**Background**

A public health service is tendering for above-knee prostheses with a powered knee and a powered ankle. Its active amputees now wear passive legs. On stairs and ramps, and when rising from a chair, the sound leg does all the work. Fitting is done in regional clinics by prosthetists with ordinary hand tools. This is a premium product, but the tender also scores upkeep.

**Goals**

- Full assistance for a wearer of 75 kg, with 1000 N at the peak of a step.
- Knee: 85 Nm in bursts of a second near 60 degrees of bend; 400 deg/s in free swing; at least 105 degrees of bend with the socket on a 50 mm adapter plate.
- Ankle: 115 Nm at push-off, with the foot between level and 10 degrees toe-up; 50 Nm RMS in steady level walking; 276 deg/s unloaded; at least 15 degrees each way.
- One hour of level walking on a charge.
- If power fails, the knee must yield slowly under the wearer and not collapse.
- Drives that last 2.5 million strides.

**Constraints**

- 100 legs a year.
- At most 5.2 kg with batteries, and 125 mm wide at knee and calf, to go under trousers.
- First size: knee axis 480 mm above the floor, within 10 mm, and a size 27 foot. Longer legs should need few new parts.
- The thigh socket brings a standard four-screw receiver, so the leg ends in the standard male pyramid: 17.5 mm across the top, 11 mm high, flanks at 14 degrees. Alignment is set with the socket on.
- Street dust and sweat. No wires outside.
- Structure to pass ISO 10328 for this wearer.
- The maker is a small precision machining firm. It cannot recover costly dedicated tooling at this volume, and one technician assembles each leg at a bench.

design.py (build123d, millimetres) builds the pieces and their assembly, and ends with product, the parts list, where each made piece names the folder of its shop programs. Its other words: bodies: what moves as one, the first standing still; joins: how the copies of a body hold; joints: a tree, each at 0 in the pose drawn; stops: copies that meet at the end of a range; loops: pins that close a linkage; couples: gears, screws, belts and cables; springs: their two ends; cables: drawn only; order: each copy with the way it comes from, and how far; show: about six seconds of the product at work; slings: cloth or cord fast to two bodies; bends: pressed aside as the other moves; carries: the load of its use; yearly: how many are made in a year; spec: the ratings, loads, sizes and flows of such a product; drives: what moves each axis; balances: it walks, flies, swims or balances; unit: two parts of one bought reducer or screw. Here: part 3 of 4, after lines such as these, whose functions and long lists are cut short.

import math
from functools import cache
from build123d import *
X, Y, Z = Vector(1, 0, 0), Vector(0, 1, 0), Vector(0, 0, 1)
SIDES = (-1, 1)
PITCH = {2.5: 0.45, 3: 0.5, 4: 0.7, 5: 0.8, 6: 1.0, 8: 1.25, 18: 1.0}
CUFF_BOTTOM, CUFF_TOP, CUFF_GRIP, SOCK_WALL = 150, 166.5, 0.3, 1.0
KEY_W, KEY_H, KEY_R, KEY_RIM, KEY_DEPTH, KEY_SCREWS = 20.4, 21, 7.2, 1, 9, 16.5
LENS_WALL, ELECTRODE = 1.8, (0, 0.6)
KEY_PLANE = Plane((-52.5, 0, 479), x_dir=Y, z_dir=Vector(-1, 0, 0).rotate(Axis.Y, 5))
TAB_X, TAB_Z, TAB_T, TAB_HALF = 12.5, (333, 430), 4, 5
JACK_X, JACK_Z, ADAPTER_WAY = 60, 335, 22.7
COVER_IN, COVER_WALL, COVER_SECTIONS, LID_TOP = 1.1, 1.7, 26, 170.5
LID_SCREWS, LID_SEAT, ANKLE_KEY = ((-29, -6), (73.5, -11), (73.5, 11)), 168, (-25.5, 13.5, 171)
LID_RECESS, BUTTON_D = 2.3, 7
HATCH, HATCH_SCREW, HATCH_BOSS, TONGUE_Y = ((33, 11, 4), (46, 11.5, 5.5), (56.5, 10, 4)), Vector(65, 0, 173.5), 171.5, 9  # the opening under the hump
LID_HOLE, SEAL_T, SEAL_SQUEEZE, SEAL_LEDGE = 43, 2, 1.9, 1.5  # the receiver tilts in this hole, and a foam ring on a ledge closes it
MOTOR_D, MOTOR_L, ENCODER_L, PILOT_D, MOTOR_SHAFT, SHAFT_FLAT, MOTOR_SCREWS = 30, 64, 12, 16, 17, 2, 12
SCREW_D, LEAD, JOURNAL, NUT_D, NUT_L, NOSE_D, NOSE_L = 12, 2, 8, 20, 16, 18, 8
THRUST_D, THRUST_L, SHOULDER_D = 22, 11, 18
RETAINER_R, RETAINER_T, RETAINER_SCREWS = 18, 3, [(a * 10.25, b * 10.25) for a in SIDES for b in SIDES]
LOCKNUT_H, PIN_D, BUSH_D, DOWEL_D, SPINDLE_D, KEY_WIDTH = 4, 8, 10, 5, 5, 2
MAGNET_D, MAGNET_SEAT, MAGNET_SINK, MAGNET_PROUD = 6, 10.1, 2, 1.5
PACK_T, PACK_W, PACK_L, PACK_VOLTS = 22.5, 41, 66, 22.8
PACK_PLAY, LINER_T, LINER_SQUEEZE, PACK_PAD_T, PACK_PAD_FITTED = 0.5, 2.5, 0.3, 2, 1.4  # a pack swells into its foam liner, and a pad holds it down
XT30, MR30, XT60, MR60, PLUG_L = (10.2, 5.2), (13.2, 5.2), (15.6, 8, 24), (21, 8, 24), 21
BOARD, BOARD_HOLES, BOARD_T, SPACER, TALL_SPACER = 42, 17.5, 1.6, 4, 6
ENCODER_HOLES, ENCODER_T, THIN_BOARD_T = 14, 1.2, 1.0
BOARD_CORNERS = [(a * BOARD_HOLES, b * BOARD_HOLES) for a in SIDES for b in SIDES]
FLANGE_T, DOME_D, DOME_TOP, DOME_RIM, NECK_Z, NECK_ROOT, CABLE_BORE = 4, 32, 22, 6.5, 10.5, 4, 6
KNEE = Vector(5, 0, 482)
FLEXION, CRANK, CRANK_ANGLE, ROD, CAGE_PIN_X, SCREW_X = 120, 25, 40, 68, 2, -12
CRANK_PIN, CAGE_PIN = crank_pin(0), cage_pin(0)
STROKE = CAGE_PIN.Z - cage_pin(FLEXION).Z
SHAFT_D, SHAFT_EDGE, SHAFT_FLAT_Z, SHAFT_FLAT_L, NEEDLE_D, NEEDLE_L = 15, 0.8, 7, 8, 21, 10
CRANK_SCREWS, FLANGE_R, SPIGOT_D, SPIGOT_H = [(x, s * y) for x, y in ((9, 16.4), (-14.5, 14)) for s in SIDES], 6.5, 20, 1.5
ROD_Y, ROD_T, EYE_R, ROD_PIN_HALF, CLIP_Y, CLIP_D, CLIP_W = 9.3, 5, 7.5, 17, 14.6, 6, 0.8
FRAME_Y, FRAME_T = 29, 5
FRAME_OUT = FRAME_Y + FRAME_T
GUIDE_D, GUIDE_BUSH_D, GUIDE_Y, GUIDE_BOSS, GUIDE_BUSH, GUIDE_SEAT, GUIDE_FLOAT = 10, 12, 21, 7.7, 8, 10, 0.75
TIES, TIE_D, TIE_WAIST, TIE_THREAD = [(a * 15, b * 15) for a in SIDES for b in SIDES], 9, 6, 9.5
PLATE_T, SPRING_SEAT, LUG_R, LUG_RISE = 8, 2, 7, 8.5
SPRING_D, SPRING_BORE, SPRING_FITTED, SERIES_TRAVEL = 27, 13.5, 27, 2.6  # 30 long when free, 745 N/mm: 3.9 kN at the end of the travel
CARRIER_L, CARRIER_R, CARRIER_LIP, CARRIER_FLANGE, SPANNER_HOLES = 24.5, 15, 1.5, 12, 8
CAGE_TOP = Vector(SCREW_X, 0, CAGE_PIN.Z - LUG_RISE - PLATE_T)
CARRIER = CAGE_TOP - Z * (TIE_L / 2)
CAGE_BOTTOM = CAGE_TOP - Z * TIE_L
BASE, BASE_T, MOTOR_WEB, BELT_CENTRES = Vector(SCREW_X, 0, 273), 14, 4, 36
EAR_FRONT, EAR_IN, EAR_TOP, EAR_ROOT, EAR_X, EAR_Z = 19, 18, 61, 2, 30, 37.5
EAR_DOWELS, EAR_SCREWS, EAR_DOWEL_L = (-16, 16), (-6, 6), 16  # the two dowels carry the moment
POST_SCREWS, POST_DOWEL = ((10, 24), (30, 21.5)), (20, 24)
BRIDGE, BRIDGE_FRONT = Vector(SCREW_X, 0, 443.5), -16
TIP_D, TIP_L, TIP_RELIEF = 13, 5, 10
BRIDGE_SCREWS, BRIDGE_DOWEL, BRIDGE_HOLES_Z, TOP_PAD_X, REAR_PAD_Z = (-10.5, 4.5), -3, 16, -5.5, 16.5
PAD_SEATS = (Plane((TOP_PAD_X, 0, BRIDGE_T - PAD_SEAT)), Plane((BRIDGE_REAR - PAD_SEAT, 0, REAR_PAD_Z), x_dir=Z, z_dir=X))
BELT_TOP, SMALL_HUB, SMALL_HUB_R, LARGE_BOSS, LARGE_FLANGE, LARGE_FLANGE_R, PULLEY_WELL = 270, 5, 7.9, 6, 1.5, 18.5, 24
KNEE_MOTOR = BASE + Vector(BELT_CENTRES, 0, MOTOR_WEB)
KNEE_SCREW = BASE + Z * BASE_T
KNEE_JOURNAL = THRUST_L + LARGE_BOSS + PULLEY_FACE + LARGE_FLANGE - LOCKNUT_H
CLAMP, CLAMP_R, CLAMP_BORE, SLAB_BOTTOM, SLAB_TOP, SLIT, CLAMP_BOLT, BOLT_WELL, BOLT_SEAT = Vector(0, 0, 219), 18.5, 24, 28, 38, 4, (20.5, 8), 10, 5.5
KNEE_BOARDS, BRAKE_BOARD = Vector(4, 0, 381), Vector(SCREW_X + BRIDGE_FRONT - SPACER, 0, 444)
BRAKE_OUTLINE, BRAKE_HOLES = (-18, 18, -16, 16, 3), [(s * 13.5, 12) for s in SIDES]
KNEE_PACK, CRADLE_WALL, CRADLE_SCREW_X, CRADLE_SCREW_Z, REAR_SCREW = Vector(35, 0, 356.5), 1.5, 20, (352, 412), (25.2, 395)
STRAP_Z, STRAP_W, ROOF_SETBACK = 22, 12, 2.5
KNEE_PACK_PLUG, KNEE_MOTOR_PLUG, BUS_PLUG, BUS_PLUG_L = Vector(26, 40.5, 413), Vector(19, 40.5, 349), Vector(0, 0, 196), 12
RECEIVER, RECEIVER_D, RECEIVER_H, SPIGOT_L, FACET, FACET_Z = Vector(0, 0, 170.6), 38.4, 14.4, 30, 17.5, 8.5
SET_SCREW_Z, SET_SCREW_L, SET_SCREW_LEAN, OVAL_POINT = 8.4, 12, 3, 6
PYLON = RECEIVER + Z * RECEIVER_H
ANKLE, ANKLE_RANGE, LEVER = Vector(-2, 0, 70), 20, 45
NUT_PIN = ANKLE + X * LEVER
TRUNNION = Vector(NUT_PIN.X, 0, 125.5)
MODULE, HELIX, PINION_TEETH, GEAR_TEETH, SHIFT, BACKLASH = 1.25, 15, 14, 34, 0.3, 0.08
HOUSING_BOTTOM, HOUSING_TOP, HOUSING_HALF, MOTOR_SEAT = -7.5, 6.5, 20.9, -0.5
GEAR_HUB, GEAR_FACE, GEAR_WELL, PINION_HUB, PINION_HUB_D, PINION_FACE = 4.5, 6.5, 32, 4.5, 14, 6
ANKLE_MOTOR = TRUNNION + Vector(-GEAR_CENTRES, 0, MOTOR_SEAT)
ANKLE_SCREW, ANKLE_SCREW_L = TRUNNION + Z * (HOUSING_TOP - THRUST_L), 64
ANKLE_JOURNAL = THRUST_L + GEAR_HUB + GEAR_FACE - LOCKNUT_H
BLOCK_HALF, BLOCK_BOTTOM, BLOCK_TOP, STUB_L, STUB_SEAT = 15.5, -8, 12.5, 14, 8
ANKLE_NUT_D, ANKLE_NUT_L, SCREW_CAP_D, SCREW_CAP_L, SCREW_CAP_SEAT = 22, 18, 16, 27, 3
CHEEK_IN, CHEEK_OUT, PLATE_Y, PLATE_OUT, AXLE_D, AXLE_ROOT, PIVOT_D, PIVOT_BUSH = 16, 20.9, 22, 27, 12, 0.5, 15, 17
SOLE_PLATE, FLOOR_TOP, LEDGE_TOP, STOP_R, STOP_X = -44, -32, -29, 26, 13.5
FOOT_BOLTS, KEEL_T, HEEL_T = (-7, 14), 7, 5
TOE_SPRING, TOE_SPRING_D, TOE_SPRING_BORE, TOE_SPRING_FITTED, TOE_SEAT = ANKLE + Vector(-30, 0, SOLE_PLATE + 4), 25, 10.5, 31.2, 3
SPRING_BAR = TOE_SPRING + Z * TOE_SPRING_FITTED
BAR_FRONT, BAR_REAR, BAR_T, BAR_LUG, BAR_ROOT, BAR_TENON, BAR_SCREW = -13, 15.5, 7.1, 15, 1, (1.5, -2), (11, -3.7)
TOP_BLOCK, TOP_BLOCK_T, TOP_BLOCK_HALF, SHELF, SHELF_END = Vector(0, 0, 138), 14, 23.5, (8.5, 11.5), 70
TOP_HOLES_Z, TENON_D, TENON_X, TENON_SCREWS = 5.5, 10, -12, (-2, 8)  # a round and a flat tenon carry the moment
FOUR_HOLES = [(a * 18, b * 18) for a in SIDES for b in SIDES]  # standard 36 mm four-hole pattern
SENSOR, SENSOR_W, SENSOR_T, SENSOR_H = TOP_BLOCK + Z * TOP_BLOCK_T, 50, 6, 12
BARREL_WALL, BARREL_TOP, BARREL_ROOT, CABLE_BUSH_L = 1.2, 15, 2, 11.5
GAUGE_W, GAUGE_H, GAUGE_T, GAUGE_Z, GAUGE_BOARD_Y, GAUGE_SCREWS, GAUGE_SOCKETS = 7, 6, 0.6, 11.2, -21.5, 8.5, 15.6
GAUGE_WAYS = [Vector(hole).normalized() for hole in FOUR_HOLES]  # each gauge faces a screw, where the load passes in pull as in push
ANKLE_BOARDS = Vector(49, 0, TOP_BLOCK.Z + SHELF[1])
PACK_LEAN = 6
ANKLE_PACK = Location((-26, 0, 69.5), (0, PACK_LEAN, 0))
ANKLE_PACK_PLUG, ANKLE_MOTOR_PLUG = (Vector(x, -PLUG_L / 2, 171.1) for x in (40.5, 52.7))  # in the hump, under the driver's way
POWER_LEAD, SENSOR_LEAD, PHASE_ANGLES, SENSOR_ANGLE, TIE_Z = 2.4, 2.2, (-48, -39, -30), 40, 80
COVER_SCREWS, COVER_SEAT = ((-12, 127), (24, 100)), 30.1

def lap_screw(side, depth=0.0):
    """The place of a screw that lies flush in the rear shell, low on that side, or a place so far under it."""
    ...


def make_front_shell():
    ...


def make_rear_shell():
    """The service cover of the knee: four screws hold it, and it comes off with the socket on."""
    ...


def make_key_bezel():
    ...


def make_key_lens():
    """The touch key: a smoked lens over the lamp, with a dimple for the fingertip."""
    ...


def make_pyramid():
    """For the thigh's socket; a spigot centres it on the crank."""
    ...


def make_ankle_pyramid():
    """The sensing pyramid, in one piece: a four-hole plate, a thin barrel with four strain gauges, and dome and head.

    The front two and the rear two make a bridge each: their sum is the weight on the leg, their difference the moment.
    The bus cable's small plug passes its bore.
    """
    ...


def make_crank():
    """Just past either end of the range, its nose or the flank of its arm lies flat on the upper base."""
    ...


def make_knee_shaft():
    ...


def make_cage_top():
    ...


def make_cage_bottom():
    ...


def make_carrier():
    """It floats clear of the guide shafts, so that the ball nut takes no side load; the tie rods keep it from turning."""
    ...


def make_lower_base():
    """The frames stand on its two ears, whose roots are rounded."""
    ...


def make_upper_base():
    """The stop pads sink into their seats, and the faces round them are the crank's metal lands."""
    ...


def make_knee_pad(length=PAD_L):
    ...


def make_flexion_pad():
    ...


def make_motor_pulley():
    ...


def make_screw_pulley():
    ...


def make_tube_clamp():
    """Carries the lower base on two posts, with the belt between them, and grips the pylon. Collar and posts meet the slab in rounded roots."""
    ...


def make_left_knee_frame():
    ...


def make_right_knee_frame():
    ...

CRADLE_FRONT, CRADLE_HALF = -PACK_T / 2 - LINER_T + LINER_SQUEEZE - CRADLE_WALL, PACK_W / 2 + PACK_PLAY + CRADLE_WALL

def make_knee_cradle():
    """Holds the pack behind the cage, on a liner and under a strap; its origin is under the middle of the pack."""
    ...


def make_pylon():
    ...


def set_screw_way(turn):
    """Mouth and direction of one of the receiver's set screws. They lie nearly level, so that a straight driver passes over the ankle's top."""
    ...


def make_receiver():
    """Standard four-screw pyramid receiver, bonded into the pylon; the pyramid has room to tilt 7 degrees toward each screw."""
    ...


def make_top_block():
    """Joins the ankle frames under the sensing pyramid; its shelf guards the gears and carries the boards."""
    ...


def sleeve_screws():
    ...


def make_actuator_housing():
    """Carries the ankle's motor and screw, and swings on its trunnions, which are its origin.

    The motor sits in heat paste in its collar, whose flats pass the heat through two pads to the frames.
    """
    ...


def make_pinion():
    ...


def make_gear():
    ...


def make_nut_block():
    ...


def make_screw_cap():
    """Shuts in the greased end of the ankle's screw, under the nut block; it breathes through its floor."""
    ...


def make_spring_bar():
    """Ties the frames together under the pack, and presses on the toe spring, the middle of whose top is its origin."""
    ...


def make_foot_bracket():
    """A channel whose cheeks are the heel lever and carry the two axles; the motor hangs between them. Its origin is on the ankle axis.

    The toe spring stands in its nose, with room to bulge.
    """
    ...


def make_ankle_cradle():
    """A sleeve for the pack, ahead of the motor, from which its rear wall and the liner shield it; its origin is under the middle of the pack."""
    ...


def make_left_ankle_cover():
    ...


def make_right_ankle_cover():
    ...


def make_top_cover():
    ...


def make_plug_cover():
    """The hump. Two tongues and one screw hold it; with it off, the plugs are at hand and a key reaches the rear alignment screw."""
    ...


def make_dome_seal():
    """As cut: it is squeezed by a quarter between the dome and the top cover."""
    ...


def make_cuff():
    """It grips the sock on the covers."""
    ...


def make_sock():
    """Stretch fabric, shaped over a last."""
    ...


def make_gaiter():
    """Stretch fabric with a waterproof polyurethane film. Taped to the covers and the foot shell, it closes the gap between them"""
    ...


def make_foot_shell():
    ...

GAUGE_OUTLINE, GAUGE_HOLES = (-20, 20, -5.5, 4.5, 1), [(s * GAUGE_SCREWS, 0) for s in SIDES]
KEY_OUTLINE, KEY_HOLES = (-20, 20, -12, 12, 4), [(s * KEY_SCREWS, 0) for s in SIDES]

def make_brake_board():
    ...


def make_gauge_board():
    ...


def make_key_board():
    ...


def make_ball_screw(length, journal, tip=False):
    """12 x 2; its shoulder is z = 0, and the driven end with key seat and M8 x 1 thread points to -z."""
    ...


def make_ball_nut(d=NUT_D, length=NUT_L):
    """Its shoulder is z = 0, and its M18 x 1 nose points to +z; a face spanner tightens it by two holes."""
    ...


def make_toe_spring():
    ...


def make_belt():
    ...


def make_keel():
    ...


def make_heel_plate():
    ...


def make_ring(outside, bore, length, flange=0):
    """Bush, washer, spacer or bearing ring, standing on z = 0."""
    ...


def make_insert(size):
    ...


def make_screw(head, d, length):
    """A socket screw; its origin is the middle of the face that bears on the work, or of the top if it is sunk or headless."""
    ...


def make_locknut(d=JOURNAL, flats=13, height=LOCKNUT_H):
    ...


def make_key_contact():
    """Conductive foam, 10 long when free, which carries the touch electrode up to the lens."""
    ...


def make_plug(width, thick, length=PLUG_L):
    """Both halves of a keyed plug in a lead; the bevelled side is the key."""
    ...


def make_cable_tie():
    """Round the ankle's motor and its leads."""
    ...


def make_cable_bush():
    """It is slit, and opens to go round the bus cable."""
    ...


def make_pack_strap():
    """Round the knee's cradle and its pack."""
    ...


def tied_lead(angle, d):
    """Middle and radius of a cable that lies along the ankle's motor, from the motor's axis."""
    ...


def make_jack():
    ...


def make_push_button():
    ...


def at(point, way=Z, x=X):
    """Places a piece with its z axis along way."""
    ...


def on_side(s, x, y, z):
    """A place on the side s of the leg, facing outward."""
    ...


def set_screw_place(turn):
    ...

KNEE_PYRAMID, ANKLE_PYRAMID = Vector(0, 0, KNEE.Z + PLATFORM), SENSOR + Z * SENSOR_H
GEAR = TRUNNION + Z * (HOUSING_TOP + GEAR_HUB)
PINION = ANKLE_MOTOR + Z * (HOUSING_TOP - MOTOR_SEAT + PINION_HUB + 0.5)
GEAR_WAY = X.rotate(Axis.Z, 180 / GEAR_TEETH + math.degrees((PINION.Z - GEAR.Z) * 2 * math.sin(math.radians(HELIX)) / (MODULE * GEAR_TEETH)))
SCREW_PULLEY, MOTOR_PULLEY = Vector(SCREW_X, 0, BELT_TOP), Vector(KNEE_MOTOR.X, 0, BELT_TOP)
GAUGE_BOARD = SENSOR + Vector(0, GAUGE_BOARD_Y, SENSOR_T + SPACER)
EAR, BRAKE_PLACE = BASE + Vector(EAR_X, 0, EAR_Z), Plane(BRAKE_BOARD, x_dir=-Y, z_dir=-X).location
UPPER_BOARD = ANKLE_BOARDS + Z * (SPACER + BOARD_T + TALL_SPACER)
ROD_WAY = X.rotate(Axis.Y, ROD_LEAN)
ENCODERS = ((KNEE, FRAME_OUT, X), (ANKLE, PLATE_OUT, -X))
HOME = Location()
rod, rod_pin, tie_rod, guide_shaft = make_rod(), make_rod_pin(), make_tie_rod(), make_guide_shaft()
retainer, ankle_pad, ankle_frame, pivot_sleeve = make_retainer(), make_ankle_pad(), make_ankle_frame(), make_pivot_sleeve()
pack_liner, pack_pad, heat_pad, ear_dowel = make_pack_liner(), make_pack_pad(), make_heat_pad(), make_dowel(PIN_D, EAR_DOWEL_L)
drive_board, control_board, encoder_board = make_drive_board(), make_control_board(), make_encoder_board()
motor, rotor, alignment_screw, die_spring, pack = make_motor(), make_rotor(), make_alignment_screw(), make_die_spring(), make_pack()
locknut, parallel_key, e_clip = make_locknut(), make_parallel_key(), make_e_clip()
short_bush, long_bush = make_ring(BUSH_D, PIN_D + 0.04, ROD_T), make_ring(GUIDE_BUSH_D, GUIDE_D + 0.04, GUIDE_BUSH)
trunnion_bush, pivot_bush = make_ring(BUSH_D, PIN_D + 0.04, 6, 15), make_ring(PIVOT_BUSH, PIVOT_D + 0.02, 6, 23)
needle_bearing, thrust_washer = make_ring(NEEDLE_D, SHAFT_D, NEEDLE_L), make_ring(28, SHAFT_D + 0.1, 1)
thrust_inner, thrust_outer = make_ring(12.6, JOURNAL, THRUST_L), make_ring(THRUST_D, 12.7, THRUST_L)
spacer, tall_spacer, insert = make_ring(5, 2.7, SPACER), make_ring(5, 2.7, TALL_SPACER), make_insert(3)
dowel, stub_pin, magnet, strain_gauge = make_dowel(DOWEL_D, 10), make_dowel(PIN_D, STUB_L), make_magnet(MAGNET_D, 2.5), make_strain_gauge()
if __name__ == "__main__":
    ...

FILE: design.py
    assembly = Compound(children=[
        at(KNEE) * make_crank(),  # Crank-1
        at(KNEE_PYRAMID) * make_pyramid(),  # Pyramid-1
        at(SENSOR) * make_ankle_pyramid(),  # Ankle pyramid-1
        *[at(KNEE_PYRAMID + Vector(x, y, FLANGE_T)) * make_screw("sunk", 5, 12) for x, y in CRANK_SCREWS],  # Crank screw
        at(KNEE, -Y) * make_knee_shaft(),  # Knee shaft-1
        at(KNEE + Z * (SHAFT_FLAT_Z + 8)) * make_screw("set", 5, 8),  # Shaft set screw-1
        *[at(place, -Y) * rod_pin for place in (CRANK_PIN, CAGE_PIN)],  # Rod pin
        *[at(CAGE_PIN + Y * y, -Y, ROD_WAY) * rod for y in (-ROD_Y, ROD_Y + ROD_T)],  # Rod
        *[on_side(s, p.X, ROD_Y, p.Z) * short_bush for s in SIDES for p in (CRANK_PIN, CAGE_PIN)],  # Rod bush
        *[at(p + Y * (s * (CLIP_Y + 0.05)), s * Y, -X) * e_clip for p in (CRANK_PIN, CAGE_PIN) for s in SIDES],  # E-clip
        at(CAGE_TOP) * make_cage_top(),  # Cage top-1
        at(CAGE_BOTTOM, -Z) * make_cage_bottom(),  # Cage bottom-1
        *[at(CARRIER + Vector(x, y)) * tie_rod for x, y in TIES],  # Tie rod
        *[at(p + Vector(x, y) + w * PLATE_T, w) * make_screw("sunk", 4, 16) for p, w in ((CAGE_TOP, Z), (CAGE_BOTTOM, -Z)) for x, y in TIES],  # Cage screw
        *[at(p + Y * (s * GUIDE_Y)) * long_bush for p in (CAGE_TOP, CAGE_BOTTOM - Z * PLATE_T) for s in SIDES],  # Guide bush
        at(CARRIER) * make_carrier(),  # Nut carrier-1
        *[at(CARRIER + Z * (s * CARRIER_L / 2), s * Z) * die_spring for s in SIDES],  # Series spring
        at(CARRIER + Z * (NUT_L + 0.25 - CARRIER_L / 2)) * make_ball_nut(),  # Knee ball nut-1
        at(CARRIER + Vector(-NUT_D / 2 - 6, 0, -1), -X) * make_screw("set", 4, 6),  # Nut set screw-1
        at(KNEE_SCREW) * make_ball_screw(BRIDGE.Z - KNEE_SCREW.Z, KNEE_JOURNAL, tip=True),  # Knee ball screw-1
        *[at(KNEE_SCREW + Vector(0, s * GUIDE_Y, -GUIDE_SEAT)) * guide_shaft for s in SIDES],  # Guide shaft
        at(BASE) * make_lower_base(),  # Lower base-1
        at(BRIDGE) * make_upper_base(),  # Upper base-1
        Pos(BRIDGE) * PAD_SEATS[0].location * make_knee_pad(),  # Knee stop pad-1
        Pos(BRIDGE) * PAD_SEATS[1].location * make_flexion_pad(),  # Flexion pad-1
        at(BRIDGE) * make_ring(8.2, 6, TIP_L),  # Tip bearing inner-1
        at(BRIDGE) * make_ring(TIP_D, 8.3, TIP_L),  # Tip bearing outer-1
        *[at(p) * thrust_inner for p in (KNEE_SCREW - Z * THRUST_L, ANKLE_SCREW)],  # Thrust bearing inner
        *[at(p) * thrust_outer for p in (KNEE_SCREW - Z * THRUST_L, ANKLE_SCREW)],  # Thrust bearing outer
        *[at(p) * retainer for p in (KNEE_SCREW, ANKLE_SCREW + Z * THRUST_L)],  # Bearing retainer
        *[at(p + Vector(x, y, RETAINER_T)) * make_screw("sunk", 3, 8) for p in (KNEE_SCREW, ANKLE_SCREW + Z * THRUST_L) for x, y in RETAINER_SCREWS],  # Retainer screw
        *[place * motor for place in (at(KNEE_MOTOR, -Z), at(ANKLE_MOTOR))],  # Motor
        *[place * rotor for place in (at(KNEE_MOTOR, -Z), at(ANKLE_MOTOR, Z, -X))],  # Motor rotor
        *[at(p + Y * (s * MOTOR_SCREWS) + w * MOTOR_WEB, w) * make_screw("button", 3, 8) for p, w in ((KNEE_MOTOR, -Z), (ANKLE_MOTOR, Z)) for s in SIDES],  # Motor screw
        at(MOTOR_PULLEY) * make_motor_pulley(),  # Motor pulley-1
        at(SCREW_PULLEY) * make_screw_pulley(),  # Screw pulley-1
        at(SCREW_PULLEY) * make_belt(),  # Belt-1
        *[at(p + w * (SHAFT_FLAT + 4), w) * make_screw("set", 3, 4) for p, w in ((MOTOR_PULLEY + Z * (SMALL_HUB / 2), X), (PINION - Z * (PINION_HUB / 2), -X))],  # Hub set screw
        at(KNEE_SCREW - Z * (KNEE_JOURNAL - 3.5)) * parallel_key,  # Key-1
        at(ANKLE_SCREW + Z * (ANKLE_JOURNAL - 3.5), Z, GEAR_WAY) * parallel_key,  # Key-2
        *[place * locknut for place in (at(KNEE_SCREW - Z * KNEE_JOURNAL, -Z), at(ANKLE_SCREW + Z * ANKLE_JOURNAL))],  # Locknut
        at(CLAMP) * make_tube_clamp(),  # Tube clamp-1
        *[at((SCREW_X + x, s * y, CLAMP.Z + SLAB_BOTTOM), -Z) * make_screw("cap", 5, 35) for s in SIDES for x, y in POST_SCREWS],  # Post screw
        at(CLAMP + Vector(CLAMP_BOLT[0], -BOLT_SEAT, CLAMP_BOLT[1]), -Y) * make_screw("cap", 5, 14),  # Clamp bolt-1
        at(KNEE) * make_left_knee_frame(),  # Left knee frame-1
        at(KNEE) * make_right_knee_frame(),  # Right knee frame-1
        *[on_side(s, KNEE.X, FRAME_OUT - NEEDLE_L, KNEE.Z) * needle_bearing for s in SIDES],  # Needle bearing
        *[on_side(s, KNEE.X, FRAME_OUT - NEEDLE_L - 1, KNEE.Z) * thrust_washer for s in SIDES],  # Thrust washer
        *[at(BASE + Vector(POST_DOWEL[0], s * POST_DOWEL[1], -5)) * dowel for s in SIDES],  # Dowel
        *[on_side(s, SCREW_X + BRIDGE_DOWEL, FRAME_Y - 5, BRIDGE.Z + BRIDGE_HOLES_Z) * dowel for s in SIDES],  # Dowel
        *[on_side(s, EAR.X, EAR_IN, EAR.Z + z) * ear_dowel for s in SIDES for z in EAR_DOWELS],  # Ear dowel
        *[on_side(s, EAR.X, FRAME_OUT, EAR.Z + z) * make_screw("button", 5, 14) for s in SIDES for z in EAR_SCREWS],  # Frame screw
        *[on_side(s, x, PLATE_OUT, TOP_BLOCK.Z + TOP_HOLES_Z) * make_screw("button", 5, 14) for s in SIDES for x in TENON_SCREWS],  # Frame screw
        *[on_side(s, SCREW_X + x, FRAME_OUT, BRIDGE.Z + BRIDGE_HOLES_Z) * make_screw("button", 4, 12) for s in SIDES for x in BRIDGE_SCREWS],  # Upper base screw
        at(KNEE_PACK) * make_knee_cradle(),  # Knee cradle-1
        *[place * pack for place in (at(KNEE_PACK), ANKLE_PACK)],  # Battery pack
        at(KNEE_PACK + Vector(CRADLE_FRONT + CRADLE_WALL, 0, PACK_L / 2), X, Y) * pack_liner,  # Pack liner-1
        ANKLE_PACK * at((PACK_T / 2 - LINER_SQUEEZE, 0, PACK_L / 2), X, Y) * pack_liner,  # Pack liner-2
        at(KNEE_PACK + Z * (STRAP_Z - STRAP_W / 2)) * make_pack_strap(),  # Pack strap-1
        *[on_side(s, CRADLE_SCREW_X, FRAME_Y, z) * insert for s in SIDES for z in CRADLE_SCREW_Z],  # Insert
        *[at((KNEE_PACK.X + PACK_T / 2, s * REAR_SCREW[0], REAR_SCREW[1]), X) * insert for s in SIDES],  # Insert
        *[lap_screw(s, 3.2).location * make_insert(4) for s in SIDES],  # Lap insert
        *[lap_screw(s).location * make_screw("sunk", 4, 8) for s in SIDES],  # Lap screw
        *[on_side(s, p.X, PLATE_Y, p.Z) * insert for s in SIDES for p in sleeve_screws()],  # Insert
        *[on_side(s, CRADLE_SCREW_X, FRAME_OUT, z) * make_screw("button", 3, 10) for s in SIDES for z in CRADLE_SCREW_Z],  # Cradle screw
        *[on_side(s, p.X, PLATE_OUT, p.Z) * make_screw("button", 3, 10) for s in SIDES for p in sleeve_screws()],  # Cradle screw
        *[place * control_board for place in (on_side(-1, KNEE_BOARDS.X, FRAME_OUT + SPACER, KNEE_BOARDS.Z), at(ANKLE_BOARDS + Z * SPACER, Z, -X))],  # Control board
        *[place * drive_board for place in (on_side(1, KNEE_BOARDS.X, FRAME_OUT + SPACER, KNEE_BOARDS.Z), at(UPPER_BOARD))],  # Drive board
        *[at(p - Y * (y + SPACER + ENCODER_T), Y, x) * encoder_board for p, y, x in ENCODERS],  # Encoder board
        BRAKE_PLACE * make_brake_board(),  # Brake board-1
        at(KNEE - Y * (FRAME_OUT - MAGNET_SINK), -Y) * make_ring(MAGNET_SEAT - 0.1, MAGNET_D + 0.1, 3),  # Magnet ring-1
        *[at(p - Y * (y + MAGNET_PROUD), Y) * magnet for p, y, _ in ENCODERS],  # Encoder magnet
        *[on_side(s, KNEE_BOARDS.X + x, FRAME_OUT, KNEE_BOARDS.Z + z) * spacer for s in SIDES for x, z in BOARD_CORNERS],  # Spacer
        *[on_side(-1, p.X + s * ENCODER_HOLES, y, p.Z) * spacer for p, y, _ in ENCODERS for s in SIDES],  # Spacer
        *[at(ANKLE_BOARDS + Vector(x, y)) * spacer for x, y in BOARD_CORNERS],  # Spacer
        *[at(GAUGE_BOARD + Vector(x, y, -SPACER)) * spacer for x, y in GAUGE_HOLES],  # Spacer
        *[BRAKE_PLACE * Pos(x, y, -SPACER) * spacer for x, y in BRAKE_HOLES],  # Spacer
        *[at(UPPER_BOARD + Vector(x, y, -TALL_SPACER)) * tall_spacer for x, y in BOARD_CORNERS],  # Tall spacer
        *[on_side(s, KNEE_BOARDS.X + x, FRAME_OUT + SPACER + BOARD_T, KNEE_BOARDS.Z + z) * make_screw("button", 2.5, 10) for s in SIDES for x, z in BOARD_CORNERS],  # Board screw
        *[on_side(-1, p.X + s * ENCODER_HOLES, y + SPACER + ENCODER_T, p.Z) * make_screw("button", 2.5, 10) for p, y, _ in ENCODERS for s in SIDES],  # Board screw
        *[BRAKE_PLACE * Pos(x, y, BOARD_T) * make_screw("button", 2.5, 10) for x, y in BRAKE_HOLES],  # Board screw
        *[at(UPPER_BOARD + Vector(x, y, BOARD_T)) * make_screw("button", 2.5, 16) for x, y in BOARD_CORNERS],  # Stack screw
        HOME * make_front_shell(),  # Front shell-1
        HOME * make_rear_shell(),  # Rear shell-1
        KEY_PLANE.location * make_key_bezel(),  # Key bezel-1
        KEY_PLANE.location * make_key_lens(),  # Key lens-1
        KEY_PLANE.offset(-KEY_DEPTH - THIN_BOARD_T).location * make_key_board(),  # Key board-1
        KEY_PLANE.location * Pos(*ELECTRODE, -KEY_DEPTH) * make_key_contact(),  # Key contact-1
        *[KEY_PLANE.location * at((x, y, -KEY_DEPTH - THIN_BOARD_T), -Z) * make_screw("pan", 2.2, 6.5) for x, y in KEY_HOLES],  # Tapping screw
        *[at((x, y, LID_SEAT)) * make_screw("pan", 2.2, 6.5) for x, y in LID_SCREWS],  # Tapping screw
        at(HATCH_SCREW) * make_screw("pan", 2.2, 6.5),  # Tapping screw-6
        *[on_side(s, TAB_X, FRAME_OUT + TAB_T, z) * make_screw("button", 3, 8) for s in SIDES for z in TAB_Z],  # Shell screw
        *[at((KNEE_PACK.X + PACK_T / 2 + 4, s * REAR_SCREW[0], REAR_SCREW[1]), X) * make_screw("button", 3, 8) for s in SIDES],  # Shell screw
        *[on_side(s, x, COVER_SEAT, z) * make_screw("button", 3, 8) for s in SIDES for x, z in COVER_SCREWS],  # Shell screw
        at((JACK_X, 0, JACK_Z), X) * make_jack(),  # Charging socket-1
        at((JACK_X - 3.5, 0, JACK_Z), -X) * locknut,  # Locknut-3
        at(PYLON) * make_pylon(),  # Pylon-1
        at(RECEIVER) * make_receiver(),  # Receiver-1
        *[set_screw_place(turn) * alignment_screw for turn in range(0, 360, 90)],  # Alignment screw
        at(SENSOR + Z * BARREL_TOP) * make_cable_bush(),  # Cable bush-1
        *[at(SENSOR + Vector(x, y, SENSOR_T)) * make_screw("sunk", 6, 16) for x, y in FOUR_HOLES],  # Adapter screw
        *[at(SENSOR + Z * GAUGE_Z, Z, way) * strain_gauge for way in GAUGE_WAYS],  # Strain gauge
        at(GAUGE_BOARD) * make_gauge_board(),  # Gauge board-1
        *[at(GAUGE_BOARD + Vector(x, y, THIN_BOARD_T)) * make_screw("button", 2.5, 10) for x, y in GAUGE_HOLES],  # Board screw
        at(TOP_BLOCK) * make_top_block(),  # Top block-1
        *[at(ANKLE + Y * y) * ankle_frame for y in (-PLATE_OUT, PLATE_Y)],  # Ankle frame
        *[on_side(s, ANKLE.X, PLATE_Y - 1, ANKLE.Z) * pivot_bush for s in SIDES],  # Pivot bush
        *[on_side(s, TRUNNION.X, PLATE_Y - 1, TRUNNION.Z) * trunnion_bush for s in SIDES],  # Trunnion bush
        at(TRUNNION) * make_actuator_housing(),  # Actuator housing-1
        *[Pos(Y * y) * heat_pad for y in (-PLATE_Y, HOUSING_HALF)],  # Heat pad
        *[on_side(s, TRUNNION.X, HOUSING_HALF - STUB_SEAT, TRUNNION.Z) * stub_pin for s in SIDES],  # Trunnion pin
        at(PINION, Z, -X) * make_pinion(),  # Pinion-1
        at(GEAR, Z, GEAR_WAY) * make_gear(),  # Gear-1
        at(ANKLE_SCREW, -Z, GEAR_WAY) * make_ball_screw(ANKLE_SCREW_L, ANKLE_JOURNAL),  # Ankle ball screw-1
        at(NUT_PIN + Z * BLOCK_TOP, -Z) * make_ball_nut(ANKLE_NUT_D, ANKLE_NUT_L),  # Ankle ball nut-1
        at(NUT_PIN) * make_nut_block(),  # Nut block-1
        at(NUT_PIN + Z * (BLOCK_BOTTOM + SCREW_CAP_SEAT)) * make_screw_cap(),  # Screw cap-1
        *[on_side(s, NUT_PIN.X, BLOCK_HALF - STUB_SEAT - 0.5, NUT_PIN.Z) * stub_pin for s in SIDES],  # Lever pin
        at(ANKLE) * make_foot_bracket(),  # Foot bracket-1
        at(TOE_SPRING) * make_toe_spring(),  # Toe spring-1
        at(SPRING_BAR) * make_spring_bar(),  # Spring bar-1
        *[Pos(SPRING_BAR) * on_side(s, BAR_SCREW[0], PLATE_OUT, BAR_SCREW[1]) * make_screw("button", 5, 12) for s in SIDES],  # Bar screw
        *[on_side(s, NUT_PIN.X, CHEEK_OUT - ROD_T, NUT_PIN.Z) * short_bush for s in SIDES],  # Lever bush
        *[on_side(s, ANKLE.X, CHEEK_OUT, ANKLE.Z) * pivot_sleeve for s in SIDES],  # Pivot sleeve
        *[at(ANKLE + Vector(a * STOP_X, s * (PLATE_OUT - 2.8), LEDGE_TOP)) * ankle_pad for a in SIDES for s in SIDES],  # Ankle stop pad
        ANKLE_PACK * make_ankle_cradle(),  # Ankle cradle-1
        *[place * Pos(0, 0, PACK_L) * pack_pad for place in (at(KNEE_PACK), ANKLE_PACK)],  # Pack pad
        at(KNEE_PACK_PLUG, -X, Z) * make_plug(*XT60),  # Knee pack plug-1
        at(KNEE_MOTOR_PLUG, -X, Z) * make_plug(*MR60),  # Knee motor plug-1
        at(ANKLE_PACK_PLUG, Y) * make_plug(*XT30),  # Pack plug-1
        at(ANKLE_MOTOR_PLUG, Y) * make_plug(*MR30),  # Motor plug-1
        at(BUS_PLUG) * make_plug(8, 4, BUS_PLUG_L),  # Bus plug-1
        at((ANKLE_MOTOR.X, 0, TIE_Z)) * make_cable_tie(),  # Cable tie-1
        HOME * make_keel(),  # Keel-1
        HOME * make_heel_plate(),  # Heel plate-1
        *[at(ANKLE + Vector(x, 0, SOLE_PLATE - KEEL_T - HEEL_T), -Z) * make_ring(16, 8.4, 1.6) for x in FOOT_BOLTS],  # Foot washer
        *[at(ANKLE + Vector(x, 0, SOLE_PLATE - KEEL_T - HEEL_T - 1.6), -Z) * make_screw("button", 8, 25) for x in FOOT_BOLTS],  # Foot bolt
        HOME * make_left_ankle_cover(),  # Left ankle cover-1
        HOME * make_right_ankle_cover(),  # Right ankle cover-1
        HOME * make_top_cover(),  # Top cover-1
        HOME * make_plug_cover(),  # Plug cover-1
        at((0, 0, LID_TOP - SEAL_T)) * make_dome_seal(),  # Dome seal-1
        at(ANKLE_KEY) * make_push_button(),  # Ankle button-1
        at((*ANKLE_KEY[:2], CUFF_TOP + LID_RECESS), -Z) * make_locknut(BUTTON_D, 9, 2),  # Button nut-1
        HOME * make_foot_shell(),  # Foot shell-1
        HOME * make_gaiter(),  # Gaiter-1
        HOME * make_sock(),  # Sock-1
        HOME * make_cuff(),  # Cuff-1
    ])


def of(name, *numbers):
    """Copies of a piece by number."""
    return [f"{name}-{n}" for n in numbers or (1,)]


def run(name, first, last):
    return of(name, *range(first, last + 1))


def put(copies, way=None, travel=30):
    return {"put": copies, "from": list(way), "travel": travel} if way is not None else {"put": copies}


def group(name, *steps):
    return {"group": name, "steps": list(steps)}


def copies_in(steps):
    return [copy for step in steps for copy in (copies_in(step["steps"]) if "group" in step else step["put"]) if copy[0] != "@"]


def made(material, finish, *names, **more):
    return {name: {"folder": name.lower().replace(" ", "_"), "material": material, "finish": finish, **more} for name in names}


def bought(what, *names, **more):
    return {name: {"bought": what, **more} for name in names}


def thread(male, d, start, end, pitch=None):
    return {"male": male, "d": d, "pitch": pitch or PITCH[d], "from": list(start), "to": list(end)}


def screw_end(journal):
    return [thread(True, JOURNAL, (0, 0, -journal - LOCKNUT_H - 0.3), (0, 0, -journal + 0.5), 1)]


def cable(d, finish, *points, swinging=()):
    """A cable through points on the shank, and on through those that swing with the ankle's actuator."""
    bodies, points = ["shank"] * len(points) + ["actuator"] * len(swinging), [Vector(p) for p in (*points, *swinging)]
    ways = [(points[min(k + 1, len(points) - 1)] - p).normalized() + (p - points[max(k - 1, 0)]).normalized() if 0 < k < len(points) - 1
            else (points[1] - points[0] if k == 0 else p - points[-2]) for k, p in enumerate(points)]
    return {"d": d, "finish": finish, "through": [[on, list(p), list(w.normalized())] for on, p, w in zip(bodies, points, ways)]}


def along_motor(angle, d):
    """The points of a lead that runs down the ankle's motor, under the tie."""
    x, y, _ = tied_lead(angle, d)
    return [*((ANKLE_MOTOR.X + x, y, z) for z in (TIE_Z + 5, TIE_Z + 1, 62)), (ANKLE_MOTOR.X + 0.9 * x, 0.9 * y, 55)]


def phases(*points, swinging=None):
    """The three leads of a motor; each point is the middle lead's place and the step to its neighbours."""
    return [cable(POWER_LEAD, "black rubber", *[Vector(p) + Vector(step) * (k - 1) for p, step in points], swinging=swinging[k] if swinging else ())
            for k in range(3)]


def twin(d, apart, *points):
    """A red and a black lead, side by side."""
    return [cable(d, finish, *[Vector(p) + Vector(apart) * (s / 2) for p in points]) for s, finish in zip(SIDES, ("red rubber", "black rubber"))]


def hinge(name, on, moves, place, axis=Y, **more):
    return {"name": name, "type": "hinge", "on": on, "moves": moves, "at": list(place), "axis": list(axis), **more}


def slide(name, on, moves, place, span, **more):
    return {"name": name, "type": "slide", "on": on, "moves": moves, "at": list(place), "axis": list(Z), "range": span, **more}


ALLOY, STEEL, CASE_STEEL = "aluminium 7075-T6", "alloy steel 42CrMo4", "case-hardening steel 16MnCr5"
MOTOR_NAME = "four-pole brushless motor 30 x 64, 24 V 200 W, wound for 12.5 mNm/A, with Hall sensors, thermistor and 500-line encoder"
KNEE_SCREW_NAME = "ball screw 12 x 2, 190 long, ends machined"
ANKLE_SCREW_NAME = "ball screw 12 x 2, 86 long, end machined; nut 22 x 26 with two circuits of 2.5 turns and a wiper, Ca 4.0 kN"
NUT_THREAD = [thread(True, NOSE_D, (0, 0, 0), (0, 0, NOSE_L))]
LEVER_STROKE = LEVER * math.sin(math.radians(ANKLE_RANGE))
ALIGNMENT = [-set_screw_way(turn)[1] for turn in range(0, 360, 90)]

ORDER = [
    group("cage",
          put([*of("Knee ball screw"), *of("Knee ball nut")]),
          put(of("Nut carrier"), Z, 110), put(of("Nut set screw"), -X),
          put(of("Series spring", 1), -Z, 140), put(of("Series spring", 2), Z, 70),
          *[put(of("Tie rod", n), Vector(x, 0.6 * y).normalized()) for n, (x, y) in enumerate(TIES, 1)],
          group("cage top", put(of("Cage top")), put(of("Guide bush", 1, 2), Z)), put(["@cage top"], Z, 50),
          group("cage bottom", put(of("Cage bottom")), put(of("Guide bush", 3, 4), -Z)), put(["@cage bottom"], -Z, 100),
          put(run("Cage screw", 1, 4), Z), put(run("Cage screw", 5, 8), -Z), put(of("Rod pin", 2), Y, 40)),
    put(of("Lower base")),
    put([*of("Thrust bearing outer"), *of("Thrust bearing inner")], Z, 50), put(of("Bearing retainer"), Z, 50), put(run("Retainer screw", 1, 4), Z, 50),
    put(of("Ear dowel", 1, 2), -Y), put(of("Ear dowel", 3, 4), Y), put(of("Guide shaft", 1, 2), Z, 50),
    group("knee motor", put([*of("Motor"), *of("Motor rotor")]), put(of("Motor pulley"), -Z), put(of("Hub set screw"), X)), put(["@knee motor"], Z, 70),
    put(of("Motor screw", 1, 2), -Z), put(["@cage"], Z, 200),
    put(of("Key"), Vector(1, 0, 0), 4), put(of("Screw pulley"), -Z), put(of("Locknut"), -Z),
    {"put": of("Belt"), "in_place": "wound"},  # slipped over the pulleys with the motor shifted in
    put([*of("Tip bearing inner"), *of("Tip bearing outer")], Z),
    group("upper base", put(of("Upper base")), put(of("Knee stop pad"), Z), put(of("Flexion pad"), X), put(of("Dowel", 3), -Y), put(of("Dowel", 4), Y)),
    put(["@upper base"], Z),
    group("tube clamp", put(of("Tube clamp")), put(of("Dowel", 1, 2), Z)), put(["@tube clamp"], -Z), put(run("Post screw", 1, 4), -Z, 70),
    group("crank", put(of("Crank")), put(of("Rod pin"), Y, 50), put(of("Knee shaft"), -Y, 70), put(of("Shaft set screw"), Z),
          put(of("Magnet ring"), -Y), put(of("Encoder magnet"), -Y), put(of("Pyramid"), Z), put(run("Crank screw", 1, 4), Z)),
    put(["@crank"], Z),
    *[step for n, s in enumerate(SIDES, 1) for step in (
        group(f"rod {n}", put(of("Rod", n)), put(of("Rod bush", 2 * n - 1, 2 * n), -Y)), put([f"@rod {n}"], s * Y, 40))],
    put(run("E-clip", 1, 4), X),
    *[step for n, s, frame in ((1, -1, "Left knee frame"), (2, 1, "Right knee frame")) for step in (
        put(of("Thrust washer", n), s * Y),
        group(frame, put(of(frame)), put(of("Needle bearing", n), -s * Y)), put([f"@{frame}"], s * Y),
        put([*of("Frame screw", 2 * n - 1, 2 * n), *of("Upper base screw", 2 * n - 1, 2 * n)], s * Y))],
    group("knee cradle", put(of("Knee cradle")), put(of("Insert", 1, 2), -Y), put(of("Insert", 3, 4), Y), put(of("Insert", 5, 6), X),
          put(of("Pack liner"), X), group("knee pack", put(of("Battery pack")), put(of("Pack pad"), Z)), put(["@knee pack"], X, 40),
          {"put": of("Pack strap"), "in_place": "tied"}),
    put(["@knee cradle"], X, 40), put(of("Cradle screw", 1, 2), -Y), put(of("Cradle screw", 3, 4), Y),
    put([*run("Spacer", 1, 4), *of("Spacer", 9, 10)], -Y), put([*of("Control board"), *of("Encoder board")], -Y),
    put([*run("Board screw", 1, 4), *of("Board screw", 9, 10)], -Y),
    put(run("Spacer", 5, 8), Y), put(of("Drive board"), Y), put(run("Board screw", 5, 8), Y),
    put(of("Spacer", 19, 20), -X), put(of("Brake board"), -X), put(of("Board screw", 13, 14), -X), put([*of("Knee pack plug"), *of("Knee motor plug")], Y),
    group("pylon", put(of("Pylon")), put(of("Receiver"), -Z)),
    put(["@pylon"], -Z, 40), put(of("Clamp bolt"), -Y),
    group("front shell", put(of("Front shell")), *[put(of("Lap insert", n), lap_screw(s).z_dir) for n, s in enumerate(SIDES, 1)],
          group("key board", put(of("Key board")), put(of("Key contact"), KEY_PLANE.z_dir)),
          *[put(copies, -KEY_PLANE.z_dir, 80) for copies in (of("Key bezel"), of("Key lens"), ["@key board"], of("Tapping screw", 1, 2))]),
    put(["@front shell"], -X, 80), put(of("Shell screw", 1, 2), -Y), put(of("Shell screw", 3, 4), Y),
    group("rear shell", put(of("Rear shell")), put(of("Charging socket"), X), put(of("Locknut", 3), -X, 70)),
    put(["@rear shell"], X, 90), put(of("Shell screw", 5, 6), X, 50), *[put(of("Lap screw", n), lap_screw(s).z_dir) for n, s in enumerate(SIDES, 1)],
    group("ankle",
          put(of("Foot bracket")), put(of("Lever bush", 1), -Y), put(of("Lever bush", 2), Y), put(of("Pivot sleeve", 1), -Y), put(of("Pivot sleeve", 2), Y),
          put(of("Encoder magnet", 2), -Y), put(run("Ankle stop pad", 1, 4), Z, 10), put(of("Toe spring"), Z),
          group("actuator",
                put(of("Actuator housing")), put(of("Trunnion pin", 1), -Y), put(of("Trunnion pin", 2), Y),
                put([*of("Thrust bearing outer", 2), *of("Thrust bearing inner", 2)], Z), put(of("Bearing retainer", 2), Z), put(run("Retainer screw", 5, 8), Z),
                put([*of("Motor", 2), *of("Motor rotor", 2)], -Z), put(of("Motor screw", 3, 4), Z),
                put([*of("Ankle ball screw"), *of("Ankle ball nut")], -Z, 100), put(of("Nut block"), -Z, 50), put(of("Screw cap"), -Z),
                {"put": of("Key", 2), "path": [list(GEAR_WAY * 2.5), [0, 0, 20]]}, put(of("Gear"), Z), put(of("Locknut", 2), Z),
                {**put(of("Pinion"), Z), "lead": math.pi * MODULE * PINION_TEETH / math.sin(math.radians(HELIX)), "at": list(PINION)},
                put(of("Hub set screw", 2), -X), {"put": of("Cable tie"), "in_place": "tied"}),
          put(["@actuator"], Z, 50), put(of("Lever pin", 1), -Y), put(of("Lever pin", 2), Y), put(of("Top block"), Z), put(of("Spring bar"), -X, 40),
          group("left ankle frame", put(of("Ankle frame", 1)), put([*of("Pivot bush", 1), *of("Trunnion bush", 1), *of("Heat pad", 1)], Y)),
          put(["@left ankle frame"], -Y), put([*of("Frame screw", 5, 6), *of("Bar screw", 1)], -Y),
          group("ankle pack", put(of("Battery pack", 2)), put(of("Pack liner", 2), X), put(of("Pack pad", 2), Z)),
          group("ankle cradle", put(of("Ankle cradle")), put(of("Insert", 7, 8), -Y), put(of("Insert", 9, 10), Y), put(["@ankle pack"], Z.rotate(Axis.Y, PACK_LEAN), 60)),
          put(["@ankle cradle"], -X.rotate(Axis.Y, PACK_LEAN), 40), put(of("Cradle screw", 5, 6), -Y),
          group("right ankle frame", put(of("Ankle frame", 2)), put([*of("Pivot bush", 2), *of("Trunnion bush", 2), *of("Heat pad", 2)], -Y)),
          put(["@right ankle frame"], Y), put([*of("Cradle screw", 7, 8), *of("Frame screw", 7, 8), *of("Bar screw", 2)], Y),
          put(of("Spacer", 11, 12), -Y), put(of("Encoder board", 2), -Y), put(of("Board screw", 11, 12), -Y),
          # The bus cable's small plug is threaded down through the pyramid, and the bush put round the cable, before it is screwed on.
          group("sensing pyramid", put(of("Ankle pyramid")), *[put(of("Strain gauge", n), way) for n, way in enumerate(GAUGE_WAYS, 1)], put(of("Cable bush"), -Z)),
          put(["@sensing pyramid"], Z), put(run("Adapter screw", 1, 4), Z),
          put(of("Spacer", 17, 18), Z), put(of("Gauge board"), Z), put(of("Board screw", 15, 16), Z),
          put(run("Spacer", 13, 16), Z), put(of("Control board", 2), Z), put(run("Tall spacer", 1, 4), Z), put(of("Drive board", 2), Z), put(run("Stack screw", 1, 4), Z),
          put(of("Keel"), -Z), put(of("Heel plate"), -Z), put(of("Foot washer", 1, 2), -Z), put(of("Foot bolt", 1, 2), -Z),
          put(of("Left ankle cover"), -Y, 50), put(of("Shell screw", 7, 8), -Y), put(of("Right ankle cover"), Y, 50), put(of("Shell screw", 9, 10), Y),
          group("top cover", put(of("Top cover")), put(of("Ankle button"), Z), put(of("Button nut"), -Z)), put(["@top cover"], Z), put(run("Tapping screw", 3, 5), Z),
          put(of("Dome seal"), Z), put([*of("Pack plug"), *of("Motor plug")], Z),
          *[{"put": of(skin), "in_place": "opened"} for skin in ("Foot shell", "Gaiter", "Sock")], put(of("Cuff"), Z)),
    put(of("Bus plug"), -Z, 40),
    # All four set screws are torqued to 15 Nm, and again after the trial walk, before the plug cover goes on.
    put(["@ankle"], -Z, 40),
    *[put(of("Alignment screw", n), out, 15) for n, out in enumerate(ALIGNMENT, 1)],
    {"put": of("Plug cover"), "path": [[1.9, 0, 0], [0, 0, 8], [50, 0, 0]]}, put(of("Tapping screw", 6), Z),
]
BODIES = {
    "thigh": [*of("Crank"), *of("Pyramid"), *run("Crank screw", 1, 4), *of("Knee shaft"), *of("Shaft set screw"), *of("Rod pin"), *of("E-clip", 1, 2),
              *of("Magnet ring"), *of("Encoder magnet")],
    "rods": [*of("Rod", 1, 2), *run("Rod bush", 1, 4)],
    "cage": [*of("Cage top"), *of("Cage bottom"), *run("Tie rod", 1, 4), *run("Cage screw", 1, 8), *run("Guide bush", 1, 4), *of("Rod pin", 2), *of("E-clip", 3, 4),
             *of("Series spring", 1, 2)],
    "carrier": [*of("Nut carrier"), *of("Knee ball nut"), *of("Nut set screw")],
    "knee screw": [*of("Knee ball screw"), *of("Screw pulley"), *of("Key"), *of("Locknut"), *of("Thrust bearing inner"), *of("Tip bearing inner")],
    "knee rotor": [*of("Motor rotor"), *of("Motor pulley"), *of("Hub set screw")],
    "foot": [*of("Foot bracket"), *of("Lever bush", 1, 2), *of("Pivot sleeve", 1, 2), *of("Encoder magnet", 2), *run("Ankle stop pad", 1, 4),
             *of("Toe spring"), *of("Keel"), *of("Heel plate"), *of("Foot washer", 1, 2), *of("Foot bolt", 1, 2), *of("Foot shell")],
    "actuator": [*of("Actuator housing"), *of("Trunnion pin", 1, 2), *of("Motor", 2), *of("Motor screw", 3, 4), *of("Thrust bearing outer", 2), *of("Bearing retainer", 2),
                 *run("Retainer screw", 5, 8), *of("Cable tie")],
    "nut block": [*of("Nut block"), *of("Ankle ball nut"), *of("Lever pin", 1, 2), *of("Screw cap")],
    "ankle screw": [*of("Ankle ball screw"), *of("Gear"), *of("Key", 2), *of("Locknut", 2), *of("Thrust bearing inner", 2)],
    "ankle rotor": [*of("Motor rotor", 2), *of("Pinion"), *of("Hub set screw", 2)],
}
BODIES["shank"] = [copy for copy in copies_in(ORDER) if not any(copy in moving for moving in BODIES.values())]

product = {
    "name": "Powered prosthetic knee and ankle",
    "yearly": 100,
    "balances": True,
    "pieces": {
        **made("PA12", "#e6e6e2 paint", "Front shell", "Rear shell"),
        **made("PA12", "#c9cac6 paint", "Top cover", "Plug cover"),
        **made("PA12", "black plastic", "Key bezel", "Knee cradle", "Ankle cradle", "Left ankle cover", "Right ankle cover", "Screw cap"),
        **made("resin", "#78828c plastic", "Key lens"),
        **made(ALLOY, "aluminium", "Crank", "Cage top", "Cage bottom", "Tie rod", "Nut carrier", "Lower base", "Upper base", "Bearing retainer", "Screw pulley",
               "Tube clamp", "Left knee frame", "Right knee frame", "Top block", "Ankle frame", "Actuator housing", "Nut block", "Foot bracket", "Spring bar"),
        **made(ALLOY, "#2c2d30 anodised aluminium", "Pylon"),
        **made(STEEL, "nickel", "Pyramid", "Ankle pyramid", "Receiver"),
        **made(STEEL, "blackened steel", "Rod"),
        **made(CASE_STEEL, "steel", "Knee shaft", "Rod pin", "Pinion", "Gear"),
        **made("bearing steel 100Cr6", "steel", "Pivot sleeve"),
        **made("hardened shaft steel", "steel", "Guide shaft"),
        **made("stainless steel 303", "stainless steel", "Motor pulley"),
        **made("rubber NBR", "black rubber", "Knee stop pad", "Flexion pad", "Ankle stop pad"),
        **made("foam", "black rubber", "Pack pad", "Pack liner"),
        **made("foam", "#c9cac6 rubber", "Dome seal"),
        **made("rubber CR", "#121312 rubber", "Cuff"),
        **made("rubber EPDM", "#c9a184 rubber", "Foot shell"),
        **made("fabric", "#2e302e fabric", "Sock", "Gaiter"),
        **made("FR4", "green", "Drive board", "Brake board", "Control board", "Encoder board", "Gauge board", "Key board"),
        **bought(MOTOR_NAME, "Motor", finish="black steel", grams=270, threads=[thread(False, 3, (0, s * MOTOR_SCREWS, 0), (0, s * MOTOR_SCREWS, -5)) for s in SIDES]),
        **bought(MOTOR_NAME, "Motor rotor", finish="steel", grams=58),
        **bought(KNEE_SCREW_NAME, "Knee ball screw", finish="steel", material="steel", grams=135, threads=screw_end(KNEE_JOURNAL)),
        **bought(KNEE_SCREW_NAME, "Knee ball nut", finish="steel", material="steel", grams=34, threads=NUT_THREAD),
        **bought(ANKLE_SCREW_NAME, "Ankle ball screw", finish="steel", material="steel", grams=59, threads=screw_end(ANKLE_JOURNAL)),
        **bought(ANKLE_SCREW_NAME, "Ankle ball nut", finish="steel", material="steel", grams=45, threads=NUT_THREAD),
        **bought("double-row angular contact ball bearing 30/8-2RS, 8 x 22 x 11", "Thrust bearing inner", finish="steel", grams=6),
        **bought("double-row angular contact ball bearing 30/8-2RS, 8 x 22 x 11", "Thrust bearing outer", finish="steel", grams=14),
        **bought("BEARING 686", "Tip bearing inner", "Tip bearing outer"),
        **bought("drawn-cup needle bearing 15 x 21 x 10", "Needle bearing", finish="steel", grams=9),
        **bought("thrust washer AS 1528", "Thrust washer", finish="steel", grams=3),
        **bought("PTFE-lined plain bush 8 x 10 x 5", "Rod bush", "Lever bush", finish="bronze", material="bronze", grams=1),
        **bought("PTFE-lined plain bush 10 x 12 x 8", "Guide bush", finish="bronze", material="bronze", grams=2.1),
        **bought("PTFE-lined flanged bush 8 x 10 x 6", "Trunnion bush", finish="bronze", material="bronze", grams=2),
        **bought("PTFE-lined flanged bush 15 x 17 x 6", "Pivot bush", finish="bronze", material="bronze", grams=4),
        **bought("extra-heavy die spring 27 x 13.5, free length 30, 745 N/mm", "Series spring", finish="brown paint", material="spring steel", grams=64),
        **bought("polyurethane spring ISO 10069, 25 x 10.5, free length 32, 90 Shore A, 360 N/mm", "Toe spring", finish="yellow rubber", material="TPU", grams=16),
        **bought("toothed belt HTD 150-3M-9", "Belt", finish="black rubber", material="rubber", grams=3),
        **bought("lithium-polymer battery pack 6S 22.8 V 1.05 Ah, 45 A peak, with protection, balancer and thermistor", "Battery pack", finish="blue plastic", grams=140),
        **bought("carbon-epoxy keel of a low-profile prosthetic foot, size 27", "Keel", finish="black plastic", material="carbon fibre", grams=90),
        **bought("carbon-epoxy heel plate of a low-profile prosthetic foot, size 27", "Heel plate", finish="black plastic", material="carbon fibre", grams=25),
        **bought("sealed push button switch, M7 x 0.75 bush, 24 V 0.1 A", "Ankle button", finish="#a9aaa4 plastic", grams=2,
                 threads=[thread(True, BUTTON_D, (0, 0, -5.5), (0, 0, 0), 0.75)]),
        **bought("panel nut M7 x 0.75, 9 across flats", "Button nut", material="brass C360", grams=0.5, threads=[thread(False, BUTTON_D, (0, 0, 0), (0, 0, 2), 0.75)]),
        **bought("JACK 5.5x2.1", "Charging socket"),
        **bought("self-adhesive conductive foam 6 x 6 x 10", "Key contact", finish="#3a3c40 fabric", material="foam", grams=0.1),
        **bought("keyed plug pair XT30, 2 poles, 15 A lasting, 30 A peak", "Pack plug", finish="yellow plastic", grams=2),
        **bought("keyed plug pair MR30, 3 poles, 15 A lasting, 30 A peak", "Motor plug", finish="yellow plastic", grams=3),
        **bought("keyed plug pair XT60, 2 poles, 30 A lasting, 60 A peak", "Knee pack plug", finish="yellow plastic", grams=7),
        **bought("keyed plug pair MR60, 3 poles, 30 A lasting, 60 A peak", "Knee motor plug", finish="yellow plastic", grams=9),
        **bought("hook-and-loop strap 12 x 200", "Pack strap", finish="black fabric", material="fabric", grams=1.5, flexible=True),
        **bought("self-adhesive thermal gap pad 15 x 28 x 1.5, 3 W/mK, with a polyimide sliding skin", "Heat pad", finish="grey rubber", material="silicone", grams=1.6),
        **bought("keyed plug pair, 4 poles at 1.2 mm, 2 A", "Bus plug", finish="white plastic", grams=0.4),
        **bought("nylon cable tie 2.5 x 140", "Cable tie", finish="black plastic", material="PA6", grams=0.3, flexible=True),
        **bought("slit nylon cable bush 6.1 x 4 x 11.5", "Cable bush", finish="white plastic", material="PA6", grams=0.2),
        **bought("nylon spacer 5 x 2.7 x 4", "Spacer", finish="white plastic", material="PA6", grams=0.1),
        **bought("nylon spacer 5 x 2.7 x 6", "Tall spacer", finish="white plastic", material="PA6", grams=0.1),
        **bought("parallel key DIN 6885 A 2 x 2 x 6", "Key", finish="steel", material="steel", grams=0.2),
        **bought("nylon spacer 10 x 6.1 x 3", "Magnet ring", finish="white plastic", material="PA6", grams=0.2),
        **bought("neodymium disc magnet 6 x 2.5, magnetised across its diameter", "Encoder magnet", finish="nickel", grams=0.5),
        **bought("foil strain gauge, tee rosette as a half bridge, 1000 ohm, for steel, coated, with leads", "Strain gauge", finish="#b5762a plastic", grams=0.1),
        **bought("hardened dowel pin ISO 8734, 5 m6 x 10", "Dowel", finish="steel", material="steel", grams=1.5),
        **bought("hardened dowel pin ISO 8734, 8 m6 x 14", "Trunnion pin", "Lever pin", finish="steel", material="steel", grams=5.4),
        **bought("hardened dowel pin ISO 8734, 8 m6 x 16", "Ear dowel", finish="steel", material="steel", grams=6.2),
        **bought("DIN6799 6", "E-clip"), **bought("INSERT M3x4", "Insert"), **bought("ISO4035 M8x1", "Locknut"),
        **bought("ISO7089 M8", "Foot washer"), **bought("TAPPING 2.2x6.5", "Tapping screw", finish="blackened steel"),
        **bought("ISO10642 M3x8", "Retainer screw"), **bought("ISO10642 M5x12", "Crank screw"),
        **bought("INSERT M4x4", "Lap insert"), **bought("ISO10642 M4x8", "Lap screw", finish="blackened steel"),
        **bought("ISO10642 M4x16", "Cage screw"), **bought("ISO10642 M6x16", "Adapter screw"),
        **bought("ISO7380 M5x12", "Bar screw"), **bought("ISO7380 M2.5x10", "Board screw"), **bought("ISO7380 M2.5x16", "Stack screw"),
        **bought("ISO7380 M3x8", "Motor screw", "Shell screw", finish="blackened steel"), **bought("ISO7380 M3x10", "Cradle screw"),
        **bought("ISO7380 M4x12", "Upper base screw"), **bought("ISO7380 M5x14", "Frame screw"), **bought("ISO7380 M8x25", "Foot bolt"),
        **bought("ISO4762 M5x14", "Clamp bolt"), **bought("ISO4762 M5x35", "Post screw"), **bought("ISO4026 M4x6", "Nut set screw"),
        **bought("ISO4026 M3x4", "Hub set screw"), **bought("ISO4026 M5x8", "Shaft set screw"),
        **bought("socket set screw M8 x 12 with oval point, 45H", "Alignment screw", finish="blackened steel", material="steel", grams=3.4,
                 threads=[thread(True, 8, (0, 0, 1.5 - SET_SCREW_L), (0, 0, 0))]),
    },
    "bodies": BODIES,
    "joins": [
        ["Rod pin-1", "Crank-1", "press"], ["Rod pin-2", "Cage top-1", "press"],
        *[[f"Rod bush-{n}", f"Rod-{(n + 1) // 2}", "press"] for n in (1, 2, 3, 4)],
        *[[f"E-clip-{n}", f"Rod pin-{(n + 1) // 2}", "snap"] for n in (1, 2, 3, 4)],
        *[[f"Guide bush-{n}", seat, "press"] for n, seat in enumerate(2 * ["Cage top-1"] + 2 * ["Cage bottom-1"], 1)],
        *[[f"Guide shaft-{n}", "Lower base-1", "press"] for n in (1, 2)],
        *[[f"Dowel-{n}", seat, "press"] for n, seat in enumerate(2 * ["Tube clamp-1"] + 2 * ["Upper base-1"], 1)],
        *[[f"Ear dowel-{n}", "Lower base-1", "press"] for n in (1, 2, 3, 4)],
        *[[f"Insert-{n}", seat, "press"] for n, seat in enumerate(6 * ["Knee cradle-1"] + 4 * ["Ankle cradle-1"], 1)],
        *[[f"Lap insert-{n}", "Front shell-1", "press"] for n in (1, 2)],
        ["Needle bearing-1", "Left knee frame-1", "press"], ["Needle bearing-2", "Right knee frame-1", "press"],
        ["Tip bearing inner-1", "Knee ball screw-1", "press"],
        *[[f"{bush}-{n}", f"Ankle frame-{n}", "press"] for bush in ("Pivot bush", "Trunnion bush") for n in (1, 2)],
        *[[f"{part}-{n}", seat, "press"] for part, seat in (("Trunnion pin", "Actuator housing-1"), ("Lever pin", "Nut block-1"),
                                                          ("Lever bush", "Foot bracket-1")) for n in (1, 2)],
        ["Receiver-1", "Pylon-1", "glue"], ["Pylon-1", "Tube clamp-1", "clamp"],
        *[[f"Pivot sleeve-{n}", "Foot bracket-1", "glue"] for n in (1, 2)],  # with retaining compound
        *[[f"Heat pad-{n}", f"Ankle frame-{n}", "glue"] for n in (1, 2)],
        ["Magnet ring-1", "Knee shaft-1", "glue"], ["Encoder magnet-1", "Magnet ring-1", "glue"], ["Encoder magnet-2", "Foot bracket-1", "glue"],
        *[[f"Strain gauge-{n}", "Ankle pyramid-1", "glue"] for n in (1, 2, 3, 4)],
        ["Toe spring-1", "Foot bracket-1", "glue"], ["Screw cap-1", "Nut block-1", "glue"],
        *[["Gaiter-1", f"{seat}-1", "glue"] for seat in ("Left ankle cover", "Right ankle cover")],
        ["Knee stop pad-1", "Upper base-1", "glue"], ["Flexion pad-1", "Upper base-1", "glue"],
        *[[f"Ankle stop pad-{n}", "Foot bracket-1", "glue"] for n in (1, 2, 3, 4)],
        ["Key contact-1", "Key board-1", "glue"], ["Cable tie-1", "Motor-2", "tie"], ["Cuff-1", "Sock-1", "glue"],
        ["Pack liner-1", "Knee cradle-1", "glue"], ["Pack liner-2", "Battery pack-2", "glue"], ["Pack strap-1", "Knee cradle-1", "tie"],
        *[[f"Pack pad-{n}", f"Battery pack-{n}", "glue"] for n in (1, 2)], ["Cable bush-1", "Ankle pyramid-1", "press"],
    ],
    "joints": [
        hinge("knee", "thigh", "shank", KNEE, -Y, range=[0, FLEXION]),
        slide("cage", "shank", "cage", CAGE_TOP, [-STROKE - 0.5, 0.5]),
        hinge("rods", "cage", "rods", CAGE_PIN, range=[-20, 10]),
        slide("series spring", "cage", "carrier", CARRIER, [-SERIES_TRAVEL, SERIES_TRAVEL]),
        hinge("knee screw", "shank", "knee screw", KNEE_SCREW, Z),
        hinge("knee rotor", "shank", "knee rotor", KNEE_MOTOR, Z),
        hinge("ankle", "shank", "foot", ANKLE, range=[-ANKLE_RANGE, ANKLE_RANGE]),
        hinge("actuator", "shank", "actuator", TRUNNION, range=[-0.5, 4.2]),
        slide("ankle nut", "actuator", "nut block", NUT_PIN, [-LEVER_STROKE - 0.3, LEVER_STROKE + 0.3]),
        hinge("ankle screw", "actuator", "ankle screw", ANKLE_SCREW, Z),
        hinge("ankle rotor", "actuator", "ankle rotor", ANKLE_MOTOR, Z),
    ],
    "loops": [{"between": ["rods", "thigh"], "at": list(CRANK_PIN), "axis": list(Y)},
              {"between": ["nut block", "foot"], "at": list(NUT_PIN), "axis": list(Y)}],
    "couples": [
        {"follows": "knee screw", "drive": "cage", "ratio": -360 / LEAD, "between": ["Knee ball screw-1", "Knee ball nut-1"], "unit": True},
        {"follows": "knee rotor", "drive": "knee screw", "between": ["Motor pulley-1", "Screw pulley-1"], "belt": "Belt-1"},
        {"follows": "ankle screw", "drive": "ankle nut", "ratio": -360 / LEAD, "between": ["Ankle ball screw-1", "Ankle ball nut-1"], "unit": True},
        {"follows": "ankle rotor", "drive": "ankle screw", "ratio": -GEAR_TEETH / PINION_TEETH, "between": ["Pinion-1", "Gear-1"]},
    ],
    "stops": [{"joint": "knee", "at": 0, "between": ["Crank-1", "Knee stop pad-1"]},
              {"joint": "knee", "at": FLEXION, "between": ["Crank-1", "Flexion pad-1"]},
              {"joint": "ankle", "at": ANKLE_RANGE, "between": ["Ankle frame-1", "Ankle stop pad-1"]},
              {"joint": "ankle", "at": -ANKLE_RANGE, "between": ["Ankle frame-1", "Ankle stop pad-3"]},
              *[{"joint": "series spring", "at": s * SERIES_TRAVEL, "between": ["Nut carrier-1", "Tie rod-1"]} for s in SIDES]],
    "springs": [{"copy": f"Series spring-{n}", "from": ["carrier", list(CARRIER + Z * (s * CARRIER_L / 2))],
                 "to": ["cage", list(CARRIER + Z * (s * (CARRIER_L / 2 + SPRING_FITTED)))]} for n, s in enumerate(SIDES, 1)],
    "bends": [["Toe spring-1", "Spring bar-1"]],
